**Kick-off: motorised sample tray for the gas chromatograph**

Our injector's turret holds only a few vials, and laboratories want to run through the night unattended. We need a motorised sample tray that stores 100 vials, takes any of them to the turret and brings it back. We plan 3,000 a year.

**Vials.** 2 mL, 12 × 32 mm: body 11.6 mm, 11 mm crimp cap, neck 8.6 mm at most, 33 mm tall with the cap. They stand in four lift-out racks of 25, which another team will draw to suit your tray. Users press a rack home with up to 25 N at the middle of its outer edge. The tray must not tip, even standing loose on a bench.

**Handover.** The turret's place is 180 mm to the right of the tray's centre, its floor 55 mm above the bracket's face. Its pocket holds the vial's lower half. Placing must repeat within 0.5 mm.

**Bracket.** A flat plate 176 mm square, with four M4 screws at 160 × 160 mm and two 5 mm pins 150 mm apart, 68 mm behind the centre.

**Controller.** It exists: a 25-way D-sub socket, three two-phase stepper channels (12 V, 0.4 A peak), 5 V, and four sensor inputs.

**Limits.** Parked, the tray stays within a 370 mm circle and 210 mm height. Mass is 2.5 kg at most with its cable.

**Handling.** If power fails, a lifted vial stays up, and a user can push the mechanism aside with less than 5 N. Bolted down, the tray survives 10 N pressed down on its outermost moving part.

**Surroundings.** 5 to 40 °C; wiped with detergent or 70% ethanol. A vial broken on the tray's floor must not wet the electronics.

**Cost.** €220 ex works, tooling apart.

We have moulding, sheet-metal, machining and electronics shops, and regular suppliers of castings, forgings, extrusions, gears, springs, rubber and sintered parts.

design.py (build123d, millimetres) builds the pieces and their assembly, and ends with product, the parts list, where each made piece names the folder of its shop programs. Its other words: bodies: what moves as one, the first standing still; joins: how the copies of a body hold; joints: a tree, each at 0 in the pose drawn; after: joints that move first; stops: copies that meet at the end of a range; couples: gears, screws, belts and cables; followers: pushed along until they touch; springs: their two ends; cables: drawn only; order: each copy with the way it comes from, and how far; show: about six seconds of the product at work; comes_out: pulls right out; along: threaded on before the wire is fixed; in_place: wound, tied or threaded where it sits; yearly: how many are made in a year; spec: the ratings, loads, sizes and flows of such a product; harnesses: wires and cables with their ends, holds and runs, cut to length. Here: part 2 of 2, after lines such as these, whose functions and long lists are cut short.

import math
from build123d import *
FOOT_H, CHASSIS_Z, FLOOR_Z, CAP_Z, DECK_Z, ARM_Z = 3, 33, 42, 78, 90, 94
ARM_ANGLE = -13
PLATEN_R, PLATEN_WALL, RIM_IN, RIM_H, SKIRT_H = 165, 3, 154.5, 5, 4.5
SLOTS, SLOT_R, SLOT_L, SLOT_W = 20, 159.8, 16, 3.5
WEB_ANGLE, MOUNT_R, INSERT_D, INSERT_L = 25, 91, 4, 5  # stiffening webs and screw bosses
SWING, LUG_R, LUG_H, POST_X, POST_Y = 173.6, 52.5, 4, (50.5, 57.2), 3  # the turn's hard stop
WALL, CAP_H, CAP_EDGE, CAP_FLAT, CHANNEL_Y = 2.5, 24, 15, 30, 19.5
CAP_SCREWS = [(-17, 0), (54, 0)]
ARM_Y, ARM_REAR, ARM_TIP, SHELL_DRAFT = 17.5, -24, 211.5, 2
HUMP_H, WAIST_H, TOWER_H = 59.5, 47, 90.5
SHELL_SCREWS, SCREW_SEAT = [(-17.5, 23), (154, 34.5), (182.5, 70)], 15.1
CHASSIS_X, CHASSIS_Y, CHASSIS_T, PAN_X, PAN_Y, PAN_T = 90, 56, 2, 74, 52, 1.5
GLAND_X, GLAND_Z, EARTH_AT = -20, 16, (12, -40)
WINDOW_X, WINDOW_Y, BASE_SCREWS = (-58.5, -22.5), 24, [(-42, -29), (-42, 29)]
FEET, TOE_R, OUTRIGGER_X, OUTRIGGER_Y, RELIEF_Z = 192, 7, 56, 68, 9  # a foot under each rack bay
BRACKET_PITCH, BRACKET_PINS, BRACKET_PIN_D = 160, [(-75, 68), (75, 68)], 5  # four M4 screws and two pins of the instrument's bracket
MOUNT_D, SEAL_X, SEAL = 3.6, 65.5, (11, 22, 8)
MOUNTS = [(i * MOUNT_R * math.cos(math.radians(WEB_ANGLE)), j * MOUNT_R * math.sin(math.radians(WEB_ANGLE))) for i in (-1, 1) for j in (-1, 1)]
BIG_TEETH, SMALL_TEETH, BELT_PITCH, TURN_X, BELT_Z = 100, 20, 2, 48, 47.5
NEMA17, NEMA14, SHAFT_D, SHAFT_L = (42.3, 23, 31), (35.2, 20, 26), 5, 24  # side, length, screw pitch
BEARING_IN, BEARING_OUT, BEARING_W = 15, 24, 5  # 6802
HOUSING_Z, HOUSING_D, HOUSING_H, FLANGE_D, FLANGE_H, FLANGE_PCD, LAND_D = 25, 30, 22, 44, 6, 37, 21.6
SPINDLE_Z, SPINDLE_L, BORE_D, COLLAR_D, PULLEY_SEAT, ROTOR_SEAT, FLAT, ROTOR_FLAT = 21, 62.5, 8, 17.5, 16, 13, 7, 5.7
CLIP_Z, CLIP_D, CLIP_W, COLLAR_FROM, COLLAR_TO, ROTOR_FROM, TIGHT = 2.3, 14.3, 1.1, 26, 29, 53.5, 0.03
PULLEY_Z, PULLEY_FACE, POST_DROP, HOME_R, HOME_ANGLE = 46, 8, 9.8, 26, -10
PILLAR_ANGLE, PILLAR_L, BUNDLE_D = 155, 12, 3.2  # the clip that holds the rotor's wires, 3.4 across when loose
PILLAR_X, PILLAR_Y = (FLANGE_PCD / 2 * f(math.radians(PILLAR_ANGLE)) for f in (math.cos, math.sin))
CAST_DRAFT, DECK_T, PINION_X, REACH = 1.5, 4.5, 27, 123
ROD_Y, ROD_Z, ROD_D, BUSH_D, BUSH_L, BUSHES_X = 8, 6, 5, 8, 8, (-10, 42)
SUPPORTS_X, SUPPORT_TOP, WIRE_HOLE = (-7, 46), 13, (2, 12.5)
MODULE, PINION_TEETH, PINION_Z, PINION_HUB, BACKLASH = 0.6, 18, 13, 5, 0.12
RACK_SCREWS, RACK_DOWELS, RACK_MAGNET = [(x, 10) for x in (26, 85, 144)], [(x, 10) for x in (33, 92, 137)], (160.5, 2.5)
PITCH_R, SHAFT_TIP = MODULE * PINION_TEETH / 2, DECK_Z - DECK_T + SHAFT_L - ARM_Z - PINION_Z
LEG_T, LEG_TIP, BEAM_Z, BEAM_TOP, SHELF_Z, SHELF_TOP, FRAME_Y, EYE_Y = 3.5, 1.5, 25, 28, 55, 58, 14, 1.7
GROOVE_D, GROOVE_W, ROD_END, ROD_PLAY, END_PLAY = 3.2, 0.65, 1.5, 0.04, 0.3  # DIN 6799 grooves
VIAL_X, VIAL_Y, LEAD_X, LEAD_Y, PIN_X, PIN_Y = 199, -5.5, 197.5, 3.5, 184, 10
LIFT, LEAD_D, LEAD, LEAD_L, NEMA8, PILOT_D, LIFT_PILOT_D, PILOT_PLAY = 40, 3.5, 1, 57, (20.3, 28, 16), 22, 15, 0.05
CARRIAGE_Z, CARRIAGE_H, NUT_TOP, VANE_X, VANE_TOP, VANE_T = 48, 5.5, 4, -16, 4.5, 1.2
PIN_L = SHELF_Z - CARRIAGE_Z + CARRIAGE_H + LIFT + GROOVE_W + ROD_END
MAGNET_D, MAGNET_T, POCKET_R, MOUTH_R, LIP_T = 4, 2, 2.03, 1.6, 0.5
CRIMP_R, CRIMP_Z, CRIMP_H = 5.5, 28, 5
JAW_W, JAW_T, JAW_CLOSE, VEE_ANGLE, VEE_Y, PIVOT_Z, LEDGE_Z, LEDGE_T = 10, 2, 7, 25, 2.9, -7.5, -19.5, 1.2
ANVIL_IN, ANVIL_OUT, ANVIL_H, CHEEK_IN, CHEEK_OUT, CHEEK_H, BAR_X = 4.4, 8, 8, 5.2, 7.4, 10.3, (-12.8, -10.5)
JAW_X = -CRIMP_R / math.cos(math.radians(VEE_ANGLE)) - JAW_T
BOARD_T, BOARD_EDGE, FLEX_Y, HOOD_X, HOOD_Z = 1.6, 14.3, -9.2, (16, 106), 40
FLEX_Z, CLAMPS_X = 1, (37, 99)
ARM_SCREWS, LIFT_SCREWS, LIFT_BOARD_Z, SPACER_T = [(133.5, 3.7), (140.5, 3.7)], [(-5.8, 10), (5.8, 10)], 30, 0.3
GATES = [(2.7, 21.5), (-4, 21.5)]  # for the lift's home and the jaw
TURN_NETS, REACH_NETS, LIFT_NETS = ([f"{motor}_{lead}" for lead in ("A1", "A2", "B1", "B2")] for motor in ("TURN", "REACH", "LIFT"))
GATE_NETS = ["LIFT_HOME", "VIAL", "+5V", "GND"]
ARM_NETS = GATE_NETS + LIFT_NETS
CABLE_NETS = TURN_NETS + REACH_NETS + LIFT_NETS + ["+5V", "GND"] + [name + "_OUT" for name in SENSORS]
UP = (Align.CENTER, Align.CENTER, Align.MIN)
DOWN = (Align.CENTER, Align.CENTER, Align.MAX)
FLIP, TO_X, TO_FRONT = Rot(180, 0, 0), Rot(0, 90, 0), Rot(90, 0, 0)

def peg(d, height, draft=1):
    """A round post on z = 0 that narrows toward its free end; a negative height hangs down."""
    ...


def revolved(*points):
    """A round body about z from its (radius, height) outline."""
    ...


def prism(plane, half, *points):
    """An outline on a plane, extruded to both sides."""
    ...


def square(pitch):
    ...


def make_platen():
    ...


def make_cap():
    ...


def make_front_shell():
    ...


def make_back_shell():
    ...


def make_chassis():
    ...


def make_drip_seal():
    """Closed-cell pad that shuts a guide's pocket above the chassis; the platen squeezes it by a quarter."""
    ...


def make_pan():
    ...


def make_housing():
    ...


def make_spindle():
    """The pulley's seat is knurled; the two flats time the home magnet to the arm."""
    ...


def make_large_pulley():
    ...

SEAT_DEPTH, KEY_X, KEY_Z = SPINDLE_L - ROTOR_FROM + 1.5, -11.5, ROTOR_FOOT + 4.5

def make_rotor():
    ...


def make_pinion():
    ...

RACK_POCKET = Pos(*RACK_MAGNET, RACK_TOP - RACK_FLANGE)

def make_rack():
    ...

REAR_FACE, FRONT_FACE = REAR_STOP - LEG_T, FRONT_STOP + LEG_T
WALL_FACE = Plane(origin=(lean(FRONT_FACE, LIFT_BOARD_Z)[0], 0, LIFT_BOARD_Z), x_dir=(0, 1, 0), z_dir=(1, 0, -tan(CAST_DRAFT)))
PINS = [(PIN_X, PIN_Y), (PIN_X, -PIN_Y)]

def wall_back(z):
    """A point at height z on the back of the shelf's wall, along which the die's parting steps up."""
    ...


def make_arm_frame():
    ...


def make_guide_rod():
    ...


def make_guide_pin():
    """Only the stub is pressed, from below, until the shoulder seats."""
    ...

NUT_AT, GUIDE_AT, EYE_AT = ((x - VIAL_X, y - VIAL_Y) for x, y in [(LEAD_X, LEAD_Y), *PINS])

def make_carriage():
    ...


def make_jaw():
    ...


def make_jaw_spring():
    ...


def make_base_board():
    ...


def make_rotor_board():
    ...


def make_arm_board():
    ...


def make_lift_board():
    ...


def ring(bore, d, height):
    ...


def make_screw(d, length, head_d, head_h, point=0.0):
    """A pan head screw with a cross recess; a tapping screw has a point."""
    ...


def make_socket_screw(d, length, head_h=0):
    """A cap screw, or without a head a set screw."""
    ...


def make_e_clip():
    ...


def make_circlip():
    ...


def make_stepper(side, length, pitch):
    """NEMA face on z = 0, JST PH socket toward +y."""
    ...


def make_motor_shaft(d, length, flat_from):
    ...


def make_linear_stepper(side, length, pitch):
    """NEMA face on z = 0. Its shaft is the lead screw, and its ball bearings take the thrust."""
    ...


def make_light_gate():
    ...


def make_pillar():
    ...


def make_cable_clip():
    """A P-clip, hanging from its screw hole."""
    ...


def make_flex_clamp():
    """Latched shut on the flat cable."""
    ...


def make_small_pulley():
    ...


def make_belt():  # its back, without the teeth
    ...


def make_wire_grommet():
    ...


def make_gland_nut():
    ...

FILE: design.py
def make_gland():
    with BuildPart() as p:
        add(revolved((0, -8), (8, -8), (8, 3.5), (7.6, 3.5), (7.6, 5.5), (10.6, 5.5), (10.6, 19), (7.6, 25), (0, 25)))
        with BuildSketch():
            RegularPolygon(9.5, 6, major_radius=False)
        extrude(amount=3.5)
        Hole(CABLE_D / 2, 25)
    return p.part


# D-sub 25 male: flange 53 x 12.5, screws 47 apart, pins at 2.77 in rows 2.84 apart
CABLE_D, PLUG_SCREWS, HOOD_L, HOOD_Y = 9.5, 47, 42, 8.2


def d_sub(grow):
    with BuildSketch() as s:
        Trapezoid(39.9 + 2.4 * grow, 8.4 + 2 * grow, 80)
        fillet(s.vertices(), 2.4 + grow)
    return s.sketch


def make_plug_shell():
    """Flange and shroud, with the two jack screws drawn back."""
    with BuildPart() as p:
        with BuildSketch():
            RectangleRounded(53, 12.5, 1)
        extrude(amount=0.8)
        extrude(d_sub(0.4), amount=6.7)
        extrude(d_sub(0), amount=6.7, mode=Mode.SUBTRACT)
        with GridLocations(PLUG_SCREWS, 1, 2, 1):
            add(revolved((0, -1), (1.2, -1), (1.2, 0.8), (1.6, 0.8), (1.6, -17), (2.4, -17), (2.4, -19.5), (0, -20)))
            Cylinder(1.2, 0.8, align=UP, mode=Mode.SUBTRACT)
    return p.part


def make_plug_pins():
    with BuildPart() as p:
        extrude(d_sub(0), amount=0.8)
        for count, y in ((13, -1.42), (12, 1.42)):
            with Locations((0, y)), GridLocations(2.77, 1, count, 1):
                Cylinder(0.5, 6.2, align=UP)
    return p.part


def make_plug_hood():
    side = [(27.5, 0), (27.5, -12), (21.5, -13), (21.5, -26), (24.5, -28), (24.5, -HOOD_L)]
    with BuildPart() as p:
        add(prism(Plane.XZ, HOOD_Y, *side, *[(-x, z) for x, z in reversed(side)]))
        fillet(p.edges().filter_by(Axis.Y).group_by(Axis.Z)[0], 3)
        with GridLocations(1, 2 * HOOD_Y - 1.8, 1, 2):
            Box(40, 1.8, 2.5, align=UP)
        for plane in (Plane.XZ, -Plane.XZ):  # finger grips
            with Locations(Pos(0, 0, -27) * plane.offset(HOOD_Y).location), GridLocations(1, 2, 1, 7):
                Box(22, 1, 1, mode=Mode.SUBTRACT)
        with GridLocations(PLUG_SCREWS, 1, 2, 1):
            Hole(1.6, 13)
            with Locations((0, 0, -13)):
                Cylinder(2.6, 13, align=DOWN, mode=Mode.SUBTRACT)
        with Locations((0, 0, -5)), GridLocations(55, 1, 2, 1):  # latch pockets
            Box(2, 8, 5, mode=Mode.SUBTRACT)
        with Locations((0, 0, -35)), GridLocations(49, 1, 2, 1):  # seam between the halves
            Box(0.6, 0.3, 14, mode=Mode.SUBTRACT)
    return p.part


def make_vial():
    """The vial 12x32 that the jaws carry, with its crimp cap"""
    top = CRIMP_Z + CRIMP_H
    return revolved((0, 0), (5.8, 0), (5.8, 22), (4.25, 25), (4.25, CRIMP_Z), (CRIMP_R, CRIMP_Z), (CRIMP_R, top), (2.7, top), (2.7, top - 0.3), (0, top - 0.3))


# Frames in which the pieces are placed
TURNED = Rot(0, 0, ARM_ANGLE)
ARM, DECK = Pos(0, 0, ARM_Z) * TURNED, Pos(0, 0, DECK_Z) * TURNED
CARRIAGE = ARM * Pos(VIAL_X, VIAL_Y, CARRIAGE_Z)
TURN_MOTOR, REACH_MOTOR = Pos(TURN_X, 0, CHASSIS_Z - CHASSIS_T), DECK * Pos(PINION_X, 0, -DECK_T)
LIFT_MOTOR = ARM * Pos(LEAD_X, LEAD_Y, SHELF_TOP) * FLIP
PILLAR = Pos(PILLAR_X, PILLAR_Y, HOUSING_Z - PILLAR_L)
FLEX_CLAMPS = [ARM * Pos(CLAMPS_X[0], FLEX_Y, SUPPORT_TOP + BOARD_T), ARM * Pos(CLAMPS_X[1], FLEX_Y, HOOD_Z) * FLIP]
ON_WALL = ARM * WALL_FACE.location
GLAND = Pos(GLAND_X, -CHASSIS_Y, GLAND_Z) * Rot(90, 0, 0)
PLUG = Pos(-144, 18, 67.1) * Rot(0, 0, 50) * Rot(0, 40, 0) * Rot(95, 0, 0)
VIAL_Z, EARTH_Z = LEDGE_Z - CRIMP_Z, CHASSIS_Z - CHASSIS_T - 0.5


if __name__ == "__main__":
    # Motor screws and set screws go in with thread locker
    m3x6, m3x8, m2x4, m2x5 = make_screw(3, 6, 5.6, 2.4), make_screw(3, 8, 5.6, 2.4), make_screw(2, 4, 4, 1.6), make_screw(2, 5, 4, 1.6)
    shell_screw, rack_screw = make_screw(2.9, 25, 5.5, 2.4, 2.3), make_screw(2.2, 9.5, 4.2, 1.8, 1.8)
    turn_screw, reach_screw, set_screw = make_socket_screw(3, 6, 3), make_socket_screw(3, 8, 3), make_socket_screw(3, 5)
    inner, outer, flex_clamp = ring(BEARING_IN, 17.9, BEARING_W), ring(18.3, BEARING_OUT, BEARING_W), make_flex_clamp()
    bush, spacer, clip = ring(ROD_D, BUSH_D + TIGHT, BUSH_L), ring(2.2, 5, SPACER_T), make_e_clip()
    clinch = revolved((1.5, -0.9), (2.1, -0.9), (2.1, 0), (3.15, 0), (3.15, 1.5), (1.5, 1.5))
    bracket_nut = revolved((2, -0.9), (2.7, -0.9), (2.7, 0), (3.95, 0), (3.95, 2), (2, 2))
    wire_bush = revolved((4, -1), (6, -1), (6, 0), (BORE_D / 2 + 0.04, 0), (BORE_D / 2 + 0.04, 5), (3, 5), (3, 0), (3.3, -0.7))
    foot, magnet, insert = peg(10, -FOOT_H, 15), Cylinder(MAGNET_D / 2, MAGNET_T, align=UP), ring(3, INSERT_D, -INSERT_L)
    hinge_pin = revolved((0, 0), (0.8, 0), (0.8, 1.6), (0.75, 1.8), (0.75, 14), (0, 14))
    shaft, rod, pin, gate, seal = make_motor_shaft(SHAFT_D, SHAFT_L, 8), make_guide_rod(), make_guide_pin(), make_light_gate(), make_drip_seal()
    bearings = [Pos(0, 0, HOUSING_Z + z) for z in (0, HOUSING_H - BEARING_W)]
    assembly = Compound(children=[
        Pos(0, 0, FLOOR_Z) * make_platen(),  # Platen-1
        Pos(0, 0, CHASSIS_Z) * make_chassis(),  # Chassis-1
        Pos(0, 0, FOOT_H) * make_pan(),  # Pan-1
        *[Pos(x, y, FOOT_H) * foot for x, y in square(FEET)],  # Foot
        *[Pos(x, y, FOOT_H + CHASSIS_T) * bracket_nut for x, y in square(BRACKET_PITCH)],  # Bracket nut
        *[Pos(x, 0, CHASSIS_Z) * seal for x in (-SEAL_X, SEAL_X)],  # Drip seal
        *[Pos(x, y, CHASSIS_Z - CHASSIS_T - PAN_T) * FLIP * m3x8 for x, y in MOUNTS],  # Pan screw
        *[Pos(x, y, CHASSIS_Z) * FLIP * insert for x, y in MOUNTS],  # Insert
        *[Pos(x, y, CHASSIS_Z - CHASSIS_T) * FLIP * clinch for x, y in BASE_SCREWS],  # Clinch nut
        Pos(*EARTH_AT, CHASSIS_Z) * clinch,  # Clinch nut-3
        Pos(*EARTH_AT, EARTH_Z) * ring(3.2, 7, 0.5),  # Earth washer-1
        Pos(*EARTH_AT, EARTH_Z) * FLIP * m3x6,  # Earth screw-1
        GLAND * make_gland(),  # Gland-1
        GLAND * Pos(0, 0, -CHASSIS_T - 3) * make_gland_nut(),  # Gland nut-1
        Pos(0, 0, CHASSIS_Z + BOARD_T) * FLIP * make_base_board(),  # Base board-1
        *[Pos(x, y, CHASSIS_Z + BOARD_T) * m3x6 for x, y in BASE_SCREWS],  # Base board screw
        Pos(0, 0, HOUSING_Z) * make_housing(),  # Bearing housing-1
        *[Rot(0, 0, a) * Pos(FLANGE_PCD / 2, 0, CHASSIS_Z) * m3x6 for a in (0, 120, 240)],  # Housing screw
        *[place * outer for place in bearings],  # Bearing outer ring
        *[place * inner for place in bearings],  # Bearing inner ring
        PILLAR * make_pillar(),  # Pillar-1
        PILLAR * make_cable_clip(),  # Cable clip-1
        PILLAR * Pos(0, 0, -2) * FLIP * m3x6,  # Cable clip screw-1
        TURN_MOTOR * make_stepper(*NEMA17),  # Turn motor-1
        TURN_MOTOR * shaft,  # Turn motor shaft-1
        *[TURN_MOTOR * Pos(x, y, CHASSIS_T) * turn_screw for x, y in square(NEMA17[2])],  # Turn motor screw
        Pos(TURN_X, 0, BELT_Z - 0.5) * make_small_pulley(),  # Small pulley-1
        Pos(TURN_X + 7, 0, BELT_Z - 4) * TO_X * set_screw,  # Pulley set screw-1
        Pos(0, 0, BELT_Z) * make_belt(),  # Belt-1
        Pos(0, 0, SPINDLE_Z) * TURNED * make_spindle(),  # Spindle-1
        Pos(0, 0, SPINDLE_Z) * wire_bush,  # Wire bush-1
        Pos(0, 0, SPINDLE_Z + CLIP_Z) * make_circlip(),  # Circlip-1
        Pos(0, 0, SPINDLE_Z + CLIP_Z + 1) * ring(15.1, 17.8, 0.7),  # Wave washer-1
        Pos(0, 0, PULLEY_Z) * TURNED * make_large_pulley(),  # Large pulley-1
        TURNED * Rot(0, 0, HOME_ANGLE) * Pos(HOME_R, 0, PULLEY_Z - POST_DROP) * magnet,  # Magnet-1
        DECK * make_rotor(),  # Rotor-1
        DECK * Pos(-ROTOR_FLAT - 5, 0, KEY_Z) * Rot(0, -90, 0) * set_screw,  # Rotor set screw-1
        DECK * revolved((BUNDLE_D / 2, -4.8), (4.37, -4.8), (4.25, -0.2), (BUNDLE_D / 2, -0.2)),  # Grommet-1
        DECK * Pos(*WIRE_HOLE, -DECK_T) * make_wire_grommet(),  # Wire grommet-1
        *[ARM * Pos(x, y, ROD_Z) * TO_X * bush for x in BUSHES_X for y in (-ROD_Y, ROD_Y)],  # Bush
        REACH_MOTOR * make_stepper(*NEMA14),  # Reach motor-1
        REACH_MOTOR * shaft,  # Reach motor shaft-1
        *[REACH_MOTOR * Pos(x, y, DECK_T) * reach_screw for x, y in square(NEMA14[2])],  # Reach motor screw
        ARM * Pos(PINION_X, 0, PINION_Z) * make_pinion(),  # Pinion-1
        ARM * Pos(0, 0, SUPPORT_TOP + BOARD_T) * FLIP * make_rotor_board(),  # Rotor board-1
        *[ARM * Pos(x, 0, SUPPORT_TOP + BOARD_T) * m2x5 for x in SUPPORTS_X],  # Rotor board screw
        Pos(0, 0, CAP_Z) * TURNED * make_cap(),  # Cap-1
        *[DECK * Pos(x, y, WALL) * m3x6 for x, y in CAP_SCREWS],  # Cap screw
        ARM * make_arm_frame(),  # Arm frame-1
        *[ARM * Pos(REAR_FACE - END_PLAY - GROOVE_W - ROD_END, y, ROD_Z) * TO_X * rod for y in (-ROD_Y, ROD_Y)],  # Guide rod
        *[ARM * Pos(x, y, ROD_Z) * TO_X * Rot(0, 0, 180) * clip for x in (REAR_FACE - END_PLAY - 0.62, FRONT_FACE + END_PLAY + 0.02) for y in (-ROD_Y, ROD_Y)],  # Rod clip
        ARM * make_rack(),  # Gear rack-1
        ARM * RACK_POCKET * Pos(0, 0, LIP_T) * magnet,  # Magnet-2
        *[ARM * Pos(x, y, BEAM_TOP) * rack_screw for x, y in RACK_SCREWS],  # Rack screw
        ARM * Pos(0, 0, BEAM_Z) * FLIP * make_arm_board(),  # Arm board-1
        *[ARM * Pos(x, y, BEAM_Z - BOARD_T) * FLIP * m2x4 for x, y in ARM_SCREWS],  # Arm board screw
        *[place * flex_clamp for place in FLEX_CLAMPS],  # Flex clamp
        *[ON_WALL * Pos(x, y) * spacer for x, y in LIFT_SCREWS],  # Spacer
        ON_WALL * Pos(0, 0, SPACER_T) * make_lift_board(),  # Lift board-1
        *[ON_WALL * Pos(x, y, SPACER_T + BOARD_T) * gate for x, y in GATES],  # Light gate
        *[ON_WALL * Pos(x, y, SPACER_T + BOARD_T) * m2x5 for x, y in LIFT_SCREWS],  # Lift board screw
        LIFT_MOTOR * make_linear_stepper(*NEMA8),  # Lift motor-1
        LIFT_MOTOR * revolved((0, -20), (LEAD_D / 2, -20), (LEAD_D / 2, LEAD_L), (0, LEAD_L)),  # Lead screw-1
        *[LIFT_MOTOR * Pos(x, y, SHELF_TOP - SHELF_Z) * m2x5 for x, y in square(NEMA8[2])],  # Lift motor screw
        *[ARM * Pos(x, y, SHELF_Z - PIN_L) * pin for x, y in PINS],  # Guide pin
        *[ARM * Pos(x, y, CARRIAGE_Z - CARRIAGE_H - LIFT - 0.62) * Rot(0, 0, 180) * clip for x, y in PINS],  # Pin clip
        CARRIAGE * make_carriage(),  # Carriage-1
        CARRIAGE * Pos(JAW_X, 0, PIVOT_Z) * make_jaw(),  # Jaw-1
        CARRIAGE * Pos(JAW_X, -7, PIVOT_Z) * Rot(-90, 0, 0) * hinge_pin,  # Jaw pin-1
        CARRIAGE * Pos(JAW_X + JAW_T, 0, 0) * TO_X * make_jaw_spring(),  # Jaw spring-1
        CARRIAGE * Pos(0, 0, VIAL_Z) * make_vial(),  # Vial-1
        ARM * make_back_shell(),  # Back shell-1
        ARM * make_front_shell(),  # Front shell-1
        *[ARM * Pos(x, -SCREW_SEAT, z) * TO_FRONT * shell_screw for x, z in SHELL_SCREWS],  # Shell screw
        PLUG * make_plug_hood(),  # Plug hood-1
        PLUG * make_plug_shell(),  # Plug shell-1
        PLUG * make_plug_pins(),  # Plug pins-1
    ])


def at(frame, *point):
    return list((frame * Pos(*point)).position)


def way(frame, *direction):
    return list((frame * Pos(*direction)).position - frame.position)


def copies(name, count, first=1):
    return [f"{name}-{i}" for i in range(first, first + count)]


def put(names, direction, travel=30):
    return {"put": [names] if isinstance(names, str) else names, "from": direction, "travel": travel}


def made(folder, material, finish, **more):
    return {"folder": folder, "material": material, "finish": finish, **more}


def unit(name, finish, material, grams, **more):
    return {"bought": name, "finish": finish, "material": material, "grams": grams, **more}


def thread(d, pitch, start, end, male=False):
    return {"male": male, "d": d, "pitch": pitch, "from": start, "to": end}


def amps(net):
    return 0.25 if net in LIFT_NETS else 0.4 if net[-1] in "12" else 0.05


def wires(nets, start, end, size, first=1, ends=None):
    pins = zip(nets, range(first, first + len(nets)), ends or range(1, len(nets) + 1))
    return [[net, f"{start}.{a}", f"{end}.{b}", f"{size} {COLOURS[(a - 1) % 12]}", amps(net)] for net, a, b in pins]


def socket(motor, frame, size):
    return {"on": motor, "by": "JST PH 6", "at": at(frame, 0, size[0] / 2 + 6, 4 - size[1]), "out": way(frame, 0, 1, 0), "row": way(frame, 1, 0, 0)}


COLOURS = ["white", "brown", "green", "yellow", "grey", "pink", "red", "black", "blue", "violet", "orange", "black"]
PHASES = [1, 3, 4, 6]  # a stepper's coils end on pins 1 and 3, and 4 and 6
# The cable's lay on the bench, from the plug
COIL = [[-215, 85, 56], [-253, 119, 46], [-286, 112, 36], [-284, 78, 28], [-250, 51, 22], [-208, 44, 25], [-181, 66, 24], [-166, 115, 24], [-186, 148, 28],
        [-221, 160, 27], [-263, 156, 20], [-292, 132, 10], [-297, 98, 5], [-279, 54, 5], [-244, 17, 5], [-206, 8, 5], [-184, 36, 5], [-186, 92, 15],
        [-205, 150, 6], [-223, 206, 5], [-237, 263, 5], [-227, 300, 5], [-200, 286, 5], [-175, 220, 5], [-163, 148, 5], [-176, 107, 5], [-192, 74, 5],
        [-215, 59, 5], [-246, 73, 5], [-263, 113, 5], [-256, 155, 8], [-228, 167, 16], [-195, 110, 25], [-184, 58, 15], [-191, 22, 16], [-206, -1, 15],
        [-219, -33, 8], [-214, -67, 5], [-187, -95, 5], [-149, -118, 5]]
TOP, UNDER = [0, 0, 1], [0, 0, -1]
OUT, IN, BACK, FRONT = way(ARM, 1, 0, 0), way(ARM, -1, 0, 0), way(ARM, 0, 1, 0), way(ARM, 0, -1, 0)
GREY, BOARD_GREEN = "#cfcfcd plastic", "green"
# The controller microsteps with sine currents, so a motor loses peak current squared x one winding's resistance; a quarter of that at rest
TURN_STEPPER = "stepper motor NEMA 17 x 23, 0.9 degree, 30 ohm, 12 V 0.4 A peak 4.8 W, 0.09 Nm"
REACH_STEPPER = "stepper motor NEMA 14 x 20, 30 ohm, 12 V 0.4 A peak 4.8 W, 0.04 Nm"
LIFT_STEPPER = "external linear stepper motor NEMA 8 x 28 with lead screw 3.5 x 1, 20 ohm, 0.25 A peak 1.25 W, 0.01 Nm"
D_SUB = "D-sub 25 male plug with hood"
PINION_TURN, SCREW_TURN = math.degrees(REACH / PITCH_R), LIFT / LEAD * 360
TURN_RANGE, RATIO = [-SWING - ARM_ANGLE, SWING - ARM_ANGLE], BIG_TEETH / SMALL_TEETH
RACK_SLOT = at(Rot(0, 0, -45), SLOT_R, 0, FLOOR_Z + RIM_H)

product = {
    "name": "Motorised sample tray for a gas chromatograph",
    "yearly": 3000,
    "pieces": {
        "Platen": made("platen", "PC-ABS", GREY),
        "Cap": made("cap", "PC-ABS", GREY),
        "Front shell": made("front_shell", "PC-ABS", GREY),
        "Back shell": made("back_shell", "PC-ABS", GREY),
        "Chassis": made("chassis", "aluminium 5052-H32", "aluminium"),
        "Pan": made("pan", "galvanised steel DX51D", "zinc steel"),
        "Bearing housing": made("housing", "aluminium 6061-T6", "aluminium"),
        "Drip seal": made("drip_seal", "foam", "black rubber"),
        "Spindle": made("spindle", "stainless steel 303", "stainless steel"),
        "Large pulley": made("large_pulley", "PA6-GF30", "black plastic"),
        "Rotor": made("rotor", "aluminium A380", "aluminium"),
        "Pinion": made("pinion", "PA6-GF30", "#e6e0c4 plastic"),
        "Gear rack": made("rack", "acetal (POM)", "white plastic", set=True),
        "Arm frame": made("arm_frame", "aluminium A380", "aluminium"),
        "Guide rod": made("guide_rod", "stainless steel 420", "stainless steel"),
        "Guide pin": made("guide_pin", "stainless steel 303", "stainless steel"),
        "Carriage": made("carriage", "acetal (POM)", "black plastic", threads=[thread(LEAD_D, LEAD, [*NUT_AT, -CARRIAGE_H], [*NUT_AT, NUT_TOP])]),
        "Jaw": made("jaw", "acetal (POM)", "black plastic"),
        "Jaw spring": made("jaw_spring", "stainless steel 304", "stainless steel"),
        "Base board": made("base_board", "FR4", BOARD_GREEN),
        "Rotor board": made("rotor_board", "FR4", BOARD_GREEN),
        "Arm board": made("arm_board", "FR4", BOARD_GREEN),
        "Lift board": made("lift_board", "FR4", BOARD_GREEN),
        "Turn motor": unit(TURN_STEPPER, "blackened steel", "steel", 130, threads=[thread(3, 0.5, [x, y, 0], [x, y, -4.5]) for x, y in square(NEMA17[2])]),
        "Turn motor shaft": unit(TURN_STEPPER, "steel", "steel", 5),
        "Reach motor": unit(REACH_STEPPER, "blackened steel", "steel", 90, threads=[thread(3, 0.5, [x, y, 0], [x, y, -4.5]) for x, y in square(NEMA14[2])]),
        "Reach motor shaft": unit(REACH_STEPPER, "steel", "steel", 5),
        "Lift motor": unit(LIFT_STEPPER, "blackened steel", "steel", 48, threads=[thread(2, 0.4, [x, y, 0], [x, y, -3]) for x, y in square(NEMA8[2])]),
        "Lead screw": unit(LIFT_STEPPER, "stainless steel", "stainless steel", 5, threads=[thread(LEAD_D, LEAD, [0, 0, 2], [0, 0, LEAD_L], True)]),
        "Light gate": unit("slotted photo interrupter EE-SX1109", "black plastic", "PPS-GF40", 0.1),
        "Pillar": unit("hexagon spacer M3x12, male and female", "nickel", "brass", 2, threads=[
            thread(3, 0.5, [0, 0, PILLAR_L], [0, 0, PILLAR_L + 5], True), thread(3, 0.5, [0, 0, 0], [0, 0, 7])]),
        "Cable clip": unit("nylon P-clip 3.2", "white plastic", "PA6", 0.3),
        "Flex clamp": unit("latching flat cable clamp for 5 mm, self-adhesive", "white plastic", "PA6", 0.1),
        "Wire bush": unit("flanged nylon bush 6x8x6", "white plastic", "PA6", 0.2),
        "Small pulley": unit("timing pulley GT2, 20 teeth, bore 5", "aluminium", "aluminium", 6, threads=[thread(3, 0.5, [8, 0, -3.5], [2, 0, -3.5])]),
        "Belt": unit("timing belt GT2 230 x 6", "black rubber", "rubber", 2),
        "Bearing outer ring": {"bought": "BEARING 6802"},
        "Bearing inner ring": {"bought": "BEARING 6802"},
        "Circlip": unit("circlip DIN 471 15x1", "blackened steel", "spring steel", 1, flexible=True),
        "Wave washer": unit("wave washer 15x18, free height 1.5, 40 N", "steel", "spring steel", 0.2, flexible=True),  # preloads both bearings; drawn flat
        "Jaw pin": unit("knurled hinge pin 1.5x14, knurl 1.6 at one end", "stainless steel", "stainless steel", 0.2),
        "Bush": unit("sintered bronze bush ISO 2795 5x8x8, oiled", "bronze", "sintered bronze", 2),
        "Grommet": unit("split strain relief grommet for a hole of 8 and wires of 3.5", "black rubber", "rubber", 0.3),
        "Wire grommet": unit("grommet for a hole of 5, bore 3.2", "black rubber", "rubber", 0.1),
        "Gland": {"bought": "GLAND M16"},
        "Gland nut": unit("gland lock nut M16x1.5", "nickel", "brass", 3, threads=[thread(16, 1.5, [0, 0, 0], [0, 0, 3])]),
        "Plug hood": unit(D_SUB, "#b4bac0 plastic", "ABS", 16),
        "Plug shell": unit(D_SUB, "nickel", "steel", 6),
        "Plug pins": unit(D_SUB, "gold", "brass", 3),
        "Vial": unit("vial 12x32, 2 mL, with crimp cap", "clear", "glass", 3.5),  # the user's own, listed because it works the jaw
        **{name: {"bought": size} for size, names in {
            "ISO7045 M3x6": ["Housing screw", "Base board screw", "Cap screw", "Earth screw", "Cable clip screw"], "ISO7045 M3x8": ["Pan screw"],
            "ISO7045 M2x5": ["Rotor board screw", "Lift board screw", "Lift motor screw"], "ISO7045 M2x4": ["Arm board screw"],
            "ISO4762 M3x6": ["Turn motor screw"], "ISO4762 M3x8": ["Reach motor screw"], "ISO4026 M3x5": ["Pulley set screw", "Rotor set screw"],
            "CLINCH M4": ["Bracket nut"], "TAPPING 2.9x25": ["Shell screw"], "TAPPING 2.2x9.5": ["Rack screw"],
            "DIN6799 3.2": ["Rod clip", "Pin clip"], "INSERT M3x5": ["Insert"], "NYLON M2": ["Spacer"], "CLINCH M3": ["Clinch nut"],
            "ISO7089 M3": ["Earth washer"], "MAGNET 4x2": ["Magnet"], "FOOT 10x3": ["Foot"]}.items() for name in names},
    },
    "bodies": {
        "base": ["Platen-1", "Chassis-1"],
        "small pulley": ["Turn motor shaft-1", "Small pulley-1", "Pulley set screw-1"],
        "rotor": ["Spindle-1", "Wire bush-1", "Circlip-1", "Wave washer-1", "Large pulley-1", "Magnet-1", "Rotor-1", "Grommet-1", "Wire grommet-1",
                  "Rotor set screw-1", "Reach motor-1", "Rotor board-1", "Flex clamp-1", "Cap-1", *copies("Bearing inner ring", 2), *copies("Bush", 4),
                  *copies("Reach motor screw", 4), *copies("Rotor board screw", 2), *copies("Cap screw", 2)],
        "pinion": ["Reach motor shaft-1", "Pinion-1"],
        "arm": ["Arm frame-1", "Gear rack-1", "Magnet-2", "Arm board-1", "Flex clamp-2", "Lift board-1", "Lift motor-1", "Back shell-1", "Front shell-1",
                *copies("Guide rod", 2), *copies("Rod clip", 4), *copies("Guide pin", 2), *copies("Pin clip", 2), *copies("Rack screw", 3),
                *copies("Arm board screw", 2), *copies("Spacer", 2), *copies("Light gate", 2), *copies("Lift board screw", 2),
                *copies("Lift motor screw", 4), *copies("Shell screw", 3)],
        "lead screw": ["Lead screw-1"],
        "carriage": ["Carriage-1", "Jaw spring-1", "Jaw pin-1"],
        "jaw": ["Jaw-1"],
        "vial": ["Vial-1"],
    },
    "joins": [
        *[[name, "Chassis-1", "glue"] for name in copies("Foot", 4) + copies("Drip seal", 2)],
        *[[name, "Chassis-1", "press"] for name in copies("Clinch nut", 3) + copies("Bracket nut", 4)],
        *[[name, "Bearing housing-1", "press"] for name in copies("Bearing outer ring", 2)],
        *[[name, "Rotor-1", "press"] for name in ["Spindle-1", "Grommet-1", *copies("Bush", 4)]],
        *[[name, "Lift board-1", "solder"] for name in copies("Light gate", 2)],
        *[[name, "Arm frame-1", "press"] for name in copies("Guide pin", 2)],
        *[[name, "Platen-1", "press"] for name in copies("Insert", 4)],  # melted in with a hot tip
        ["Large pulley-1", "Spindle-1", "press"], ["Pinion-1", "Reach motor shaft-1", "press"], ["Jaw pin-1", "Carriage-1", "press"],
        ["Magnet-1", "Large pulley-1", "glue"], ["Gear rack-1", "Magnet-2", "stake"], ["Wire bush-1", "Spindle-1", "press"],
        ["Wire grommet-1", "Rotor-1", "snap"], ["Flex clamp-1", "Rotor board-1", "glue"], ["Flex clamp-2", "Arm frame-1", "glue"],
    ],
    "joints": [
        {"name": "turn motor", "type": "hinge", "on": "base", "moves": "small pulley", "at": [TURN_X, 0, BELT_Z], "axis": TOP, "range": [RATIO * a for a in TURN_RANGE]},
        {"name": "turn", "type": "hinge", "on": "base", "moves": "rotor", "at": [0, 0, CHASSIS_Z], "axis": TOP, "range": TURN_RANGE},
        {"name": "reach motor", "type": "hinge", "on": "rotor", "moves": "pinion", "at": at(REACH_MOTOR, 0, 0, 0), "axis": TOP, "range": [0, PINION_TURN]},
        {"name": "reach", "type": "slide", "on": "rotor", "moves": "arm", "at": at(ARM, 0, 0, ROD_Z), "axis": OUT, "range": [-REACH, 0]},
        {"name": "lift motor", "type": "hinge", "on": "arm", "moves": "lead screw", "at": at(LIFT_MOTOR, 0, 0, 0), "axis": TOP, "range": [0, SCREW_TURN]},
        {"name": "lift", "type": "slide", "on": "arm", "moves": "carriage", "at": at(CARRIAGE, *GUIDE_AT, 0), "axis": TOP, "range": [-LIFT, 0]},
        # the cap opens the jaw by 6.5 degrees and may leave to either side; fingers can spread it further
        {"name": "jaw", "type": "hinge", "on": "carriage", "moves": "jaw", "at": at(CARRIAGE, JAW_X, 0, PIVOT_Z), "axis": BACK, "range": [-JAW_CLOSE, 8]},
        {"name": "vial", "type": "slide", "on": "carriage", "moves": "vial", "at": at(CARRIAGE, 0, 0, VIAL_Z), "axis": FRONT, "range": [0, 30],
         "comes_out": True, "after": {"lift motor": SCREW_TURN}},
    ],
    "stops": [  # overtravel only: each axis counts its steps from the edge of its home signal
        *[{"joint": "turn", "at": a, "between": ["Rotor-1", "Platen-1"]} for a in TURN_RANGE],
        {"joint": "reach", "at": 0, "between": ["Arm frame-1", "Bush-1"]},
        {"joint": "reach", "at": -REACH, "between": ["Arm frame-1", "Bush-3"]},
        {"joint": "lift", "at": 0, "between": ["Carriage-1", "Arm frame-1"]},
        {"joint": "lift", "at": -LIFT, "between": ["Carriage-1", "Pin clip-1"]},
        {"joint": "jaw", "at": -JAW_CLOSE, "between": ["Jaw-1", "Carriage-1"]},
    ],
    "couples": [
        {"follows": "turn", "drive": "turn motor", "between": ["Large pulley-1", "Small pulley-1"], "belt": "Belt-1"},
        {"follows": "reach", "drive": "reach motor", "ratio": -REACH / PINION_TURN, "between": ["Gear rack-1", "Pinion-1"]},
        {"follows": "lift", "drive": "lift motor", "ratio": -LEAD / 360, "between": ["Carriage-1", "Lead screw-1"]},
    ],
    "followers": [{"joint": "jaw", "between": ["Jaw-1", "Vial-1"], "toward": -1}],
    "springs": [{"copy": "Jaw spring-1", "from": ["jaw", at(CARRIAGE, JAW_X + JAW_T, 0, 0)], "to": ["carriage", at(CARRIAGE, ANVIL_IN, 0, 0)]}],
    "order": [
        {"put": ["Chassis-1"]},
        put(copies("Clinch nut", 2), UNDER), put(["Clinch nut-3", *copies("Bracket nut", 4)], TOP),
        {"group": "housing", "steps": [{"put": ["Bearing housing-1"]}, put(["Bearing outer ring-1", "Bearing inner ring-1"], UNDER),
                                       put(["Bearing outer ring-2", "Bearing inner ring-2"], TOP)]},
        put("@housing", UNDER, 50), put(copies("Housing screw", 3), TOP),
        put(["Turn motor-1", "Turn motor shaft-1"], UNDER, 60), put(copies("Turn motor screw", 4), TOP),
        put("Small pulley-1", TOP), put("Pulley set screw-1", [1, 0, 0], 50),
        put("Base board-1", TOP), put(copies("Base board screw", 2), TOP),
        {"group": "rotor", "steps": [
            {"put": ["Rotor-1"]}, put(["Reach motor-1", "Reach motor shaft-1"], UNDER, 60), put(copies("Reach motor screw", 4), TOP), put("Pinion-1", TOP),
            put(copies("Bush", 2), IN), put(copies("Bush", 2, 3), OUT),
            {"group": "spindle", "steps": [{"put": ["Spindle-1"]}, put("Large pulley-1", TOP, 60), put(["Magnet-1", "Wire bush-1"], UNDER)]},
            put("@spindle", UNDER), put("Rotor set screw-1", IN)]},
        put("@rotor", TOP, 50), put("Wave washer-1", UNDER), put("Circlip-1", UNDER), {"put": ["Belt-1"], "in_place": "threaded"},  # then tensioned in the motor's slots
        put(["Grommet-1", "Wire grommet-1"], TOP), put("Rotor board-1", TOP), put(copies("Rotor board screw", 2), TOP), put("Flex clamp-1", TOP),
        put("Pillar-1", UNDER), put("Cable clip-1", UNDER), put("Cable clip screw-1", UNDER),
        put("Gland-1", [0, -1, 0]), {"put": ["Gland nut-1"], "path": [[0, 8, 0], [0, 0, -30]]},
        put("Earth washer-1", UNDER, 40), put("Earth screw-1", UNDER, 40), put(copies("Drip seal", 2), TOP),
        {"group": "platen", "steps": [{"put": ["Platen-1"]}, put(copies("Insert", 4), UNDER)]},
        put("@platen", TOP, 100), put("Pan-1", UNDER, 40), put(copies("Pan screw", 4), UNDER, 40), put(copies("Foot", 4), UNDER),
        put("Cap-1", TOP, 60), put(copies("Cap screw", 2), TOP, 40),
        {"group": "arm", "steps": [
            {"put": ["Arm frame-1"]}, put(["Arm board-1", "Flex clamp-2"], UNDER), put(copies("Arm board screw", 2), UNDER),
            put("Gear rack-1", UNDER), put("Magnet-2", UNDER), put(copies("Rack screw", 3), TOP, 50),
            {"group": "gates", "steps": [{"put": ["Lift board-1"]}, put(copies("Light gate", 2), OUT)]},
            *[put(names, way(ON_WALL, 0, 0, 1), 40) for names in (copies("Spacer", 2), "@gates", copies("Lift board screw", 2))],
            put(copies("Guide pin", 2), UNDER, 70), put(["Lift motor-1", "Lead screw-1"], TOP, 70), put(copies("Lift motor screw", 4), UNDER, 60),
            {"group": "gripper", "steps": [{"put": ["Carriage-1"]}, {"put": ["Jaw-1"], "path": [way(ARM, 1.3, 0, 0), [0, 0, 30]]},
                                           put("Jaw pin-1", FRONT), put("Jaw spring-1", TOP)]},
            put("@gripper", UNDER, 60), put(copies("Pin clip", 2), OUT),  # the lead screw is turned to draw the gripper on
            put("Vial-1", FRONT)]},  # the trial vial pushes the jaw aside
        put("@arm", TOP, 50), put(copies("Guide rod", 2), IN, 240), put(copies("Rod clip", 4), UNDER),  # the rear clips go on with the arm pushed in
        {"put": ["Back shell-1"], "path": [way(ARM, 0, 1.4, 0), [0, 0, 110]]},
        {"put": ["Front shell-1"], "path": [way(ARM, 0, -1.4, 0), [0, 0, 110]]},
        put(copies("Shell screw", 3), FRONT, 70),
        put(["Plug hood-1", "Plug shell-1", "Plug pins-1"], TOP, 60),
    ],
    "harnesses": [
        {"name": "Rotor harness", "after": "Rotor board screw-1",
         "ends": {"base": {"board": "Base board-1", "ref": "J3", "fitted_in_place": True}, "rotor": {"board": "Rotor board-1", "ref": "J1"},
                  "motor": {**socket("Reach motor-1", REACH_MOTOR, NEMA14), "fitted_in_place": True}},
         "holds": {"clip": {"by": "Cable clip-1", "at": at(PILLAR, 0, -PILLAR_Y, -BUNDLE_D / 2 - 1), "along": [1, 0, 0], "after": "Cable clip screw-1"},
                   "top": {"by": "Grommet-1", "at": at(DECK, 0, 0, -2), "along": TOP}},
         "runs": [["base", 46, [-47, 0, 12], "clip", 92, [-4, 0, 12.5], [0, 0, SPINDLE_Z], [0, 0, 55], "top", 13, "rotor"],
                  ["top", 75, at(DECK, 1, 6, 5), at(DECK, *WIRE_HOLE, -2), at(DECK, 5, 22, -14), at(DECK, 18, 36, -19), "motor"]],
         "wires": [*wires(REACH_NETS, "base", "motor", "AWG28 PTFE", ends=PHASES), *wires(ARM_NETS + ["REACH_HOME"], "base", "rotor", "AWG28 PTFE", 5)]},
        {"name": "Turn motor leads", "after": "Base board screw-1",
         "ends": {"base": {"board": "Base board-1", "ref": "J2"}, "motor": socket("Turn motor-1", TURN_MOTOR, NEMA17)},
         "runs": [["base", 125, [-40, 24, 13], [-10, 38, 12], [36, 42, 12], "motor"]],
         "wires": wires(TURN_NETS, "base", "motor", "AWG26", ends=PHASES)},
        {"name": "Reach cable", "after": "Rod clip-1",
         "ends": {"rotor": {"board": "Rotor board-1", "ref": "J2"}, "arm": {"board": "Arm board-1", "ref": "J1"}},
         "holds": {"low": {"by": "Flex clamp-1", "at": at(FLEX_CLAMPS[0], 0, 0, FLEX_Z), "along": IN, "row": BACK},
                   "high": {"by": "Flex clamp-2", "at": at(FLEX_CLAMPS[1], 0, 0, FLEX_Z), "along": OUT, "row": BACK}},
         "runs": [["rotor", 5, "low", 107, *[at(ARM, x, FLEX_Y, z) for x, z in ((26, 17.5), (21, 27), (30, 37), (45, 38.5), (70, 38.5))],
                   "high", 40, at(ARM, 114, FLEX_Y, 30), "arm"]],
         "cables": [{"kind": "FFC 8-way 0.5 pitch, high-flex", "from": "rotor", "to": "arm",
                     "cores": [[net, str(i), str(len(ARM_NETS) + 1 - i), "white", amps(net)] for i, net in enumerate(ARM_NETS, 1)]}]},
        {"name": "Lift harness", "after": "Lift board screw-1",
         "ends": {"arm": {"board": "Arm board-1", "ref": "J3"}, "lift": {"board": "Lift board-1", "ref": "J1", "keyed": "label"}},
         "runs": [["arm", 32, at(ARM, 160, -3, 22.8), at(ARM, 164, 0, 26), at(ARM, 164.5, 0, 33), "lift"]],
         "wires": wires(GATE_NETS, "arm", "lift", "AWG30 PTFE")},
        {"name": "Lift motor leads", "after": "Lift motor screw-1",
         "ends": {"arm": {"board": "Arm board-1", "ref": "J2"},
                  "motor": {"on": "Lift motor-1", "by": "lead", "at": at(LIFT_MOTOR, 0, NEMA8[0] / 2, 4 - NEMA8[1]), "out": FRONT, "row": OUT, "pitch": 1}},
         "holds": {"wall": {"by": "tape", "on": "Arm frame-1", "at": at(ARM, wall_back(50)[0] - 1, -4, 50), "along": TOP}},
         "runs": [["arm", 50, at(ARM, 162, -8, 22), at(ARM, 168, -2, 23.5), at(ARM, 169, -2.2, 30), at(ARM, 171, -5, 40), "wall",
                   55, at(ARM, 175, -4, 60), at(ARM, 184, -4, 60.5), at(ARM, 190, -9, 62), at(ARM, 196, -12, 76), "motor"]],
         "wires": wires(LIFT_NETS, "arm", "motor", "AWG30 PTFE")},
        {"name": "Controller cable", "after": "Earth screw-1",
         "ends": {"plug": {"on": "Plug hood-1", "drawn": "Plug hood-1", "by": "D-sub 25", "at": at(PLUG, 0, 0, -HOOD_L), "out": way(PLUG, 0, 0, -1),
                           "fitted_in_place": True},
                  "strip": {"by": "strip", "at": at(GLAND, 0, 0, -12), "along": [0, 1, 0]}, "base": {"board": "Base board-1", "ref": "J1"},
                  "earth": {"on": "Earth screw-1", "by": "ring M3", "at": [*EARTH_AT, EARTH_Z], "out": [-1, 0, 0], "row": UNDER}},
         "holds": {"tape": {"at": [-88, -131, 5], "along": [1, 0, 0]}, "gland": {"by": "Gland-1", "at": at(GLAND, 0, 0, 15), "along": [0, 1, 0]}},
         "runs": [["plug", 2150, *COIL, "tape"], {"via": ["tape", 106, [-62, -128, 6], [-34, -113, 11], "gland"], "cover": "grey tape"}, ["gland", 27, "strip"],
                  ["strip", 74, [-27, -28, 12], [-41, -12, 10], [-45, 5, 10], "base"], ["strip", 32, [-12, -36, 24], "earth"]],
         "cables": [{"kind": "19x0.22 screened cable", "d": CABLE_D, "from": "plug", "to": "strip",
                     "cores": [[net, str(i + 1), str(i + 1), COLOURS[i % 12], amps(net)] for i, net in enumerate(CABLE_NETS + ["SCREEN"])]}],
         "wires": [*wires(CABLE_NETS, "strip", "base", "0.22 mm2"), ["SCREEN", "strip.19", "earth.1", "0.22 mm2 green", 0]]},
    ],

    "spec": {
        "size": [None, None, ARM_Z + TOWER_H], "grams": 1900, "volts": 12, "watts": 11.2, "range_c": [5, 40],
        "mates": [["Vial-1", "vial 12x32"], ["Bracket nut-1", "M4"], ["Chassis-1", f"holes {BRACKET_PITCH}"]],
        "wetted": ["Vial-1", "Platen-1"], "meets": ["water", "ethanol"],
        "work": [{"drive": "turn motor", "by": "motor", "out": "turn", "travel": 2 * SWING, "newtons": 300, "rated": 90},
                 {"drive": "reach motor", "by": "motor", "out": "reach", "travel": REACH, "newtons": 3, "rated": 40},
                 {"drive": "lift motor", "by": "motor", "out": "lift", "travel": LIFT, "newtons": 2, "rated": 10}],
        "loads": [{"on": "Platen-1", "newtons": 25, "way": UNDER, "at": RACK_SLOT}],
        "acts": [
            {"act": "lift", "mate": "bench", "from": 0, "to": 100, "grip": "Platen-1", "at": [0, -SLOT_R, FLOOR_Z + RIM_H],
             "by": ["weight"], "curve": [[0, 0], [2, 17], [100, 17]], "source": "worked"},
            {"act": "plug in", "mate": "D-sub 25 socket", "from": 0, "to": 6, "grip": "Plug hood-1", "at": at(PLUG, 0, HOOD_Y, -27),
             "by": ["friction of 25 socket contacts"], "curve": [[0, 0], [2, 3], [3, 45], [4, 30], [6, 35]], "source": "usual for 25 contacts"},
            # the hand holds the rack and presses it home over this slot
            {"act": "fit rack", "mate": "quadrant rack", "from": 0, "to": 6, "grip": "Platen-1", "at": RACK_SLOT,
             "by": ["snap tab of the rack"], "curve": [[0, 0], [3, 12], [4.5, 16], [5, 3], [6, 10]], "source": "usual for a snap tab"},
            {"act": "turn arm aside", "joint": "turn motor", "from": 0, "to": 45 * RATIO, "grip": "Front shell-1", "at": at(ARM, VIAL_X, -ARM_Y, 60), "hold": "Platen-1",
             "by": ["detent of the idle motor", "grease"], "curve": [[0, 0], [5, 0.45], [15, 0.3], [45 * RATIO, 0.3]], "source": "worked"},
            {"act": "push arm in", "joint": "reach motor", "from": 0, "to": PINION_TURN, "grip": "Front shell-1", "at": at(ARM, 100, -ARM_Y, 30), "hold": "Platen-1",
             "by": ["detent of the idle motor", ["Guide rod-1", "Bush-3"]],
             "curve": [[0, 0], [10, 3], [40, 2.2], [570, 1.6], [PINION_TURN, 1.6]], "source": "worked"},
            {"act": "take vial from jaws", "joint": "vial", "from": 0, "to": 30, "grip": "Vial-1", "at": at(CARRIAGE, 0, 0, VIAL_Z + 8), "hold": "Front shell-1",
             "by": ["Jaw spring-1", ["Jaw-1", "Vial-1"], ["Carriage-1", "Vial-1"]], "curve": [[0, 0], [0.3, 1.2], [3, 0.6], [6.5, -0.3], [8.5, 0], [30, 0]], "source": "worked"}],
    },
    "show": [
        {"move": {"reach motor": 0.9 * PINION_TURN, "turn motor": -104 * RATIO}, "seconds": 1.4},
        {"move": {"lift motor": 0.93 * SCREW_TURN}, "seconds": 2},
        {"move": {"lift motor": 0}, "seconds": 2},
        {"move": {"reach motor": 0, "turn motor": 0}, "seconds": 1.4},
    ],
}
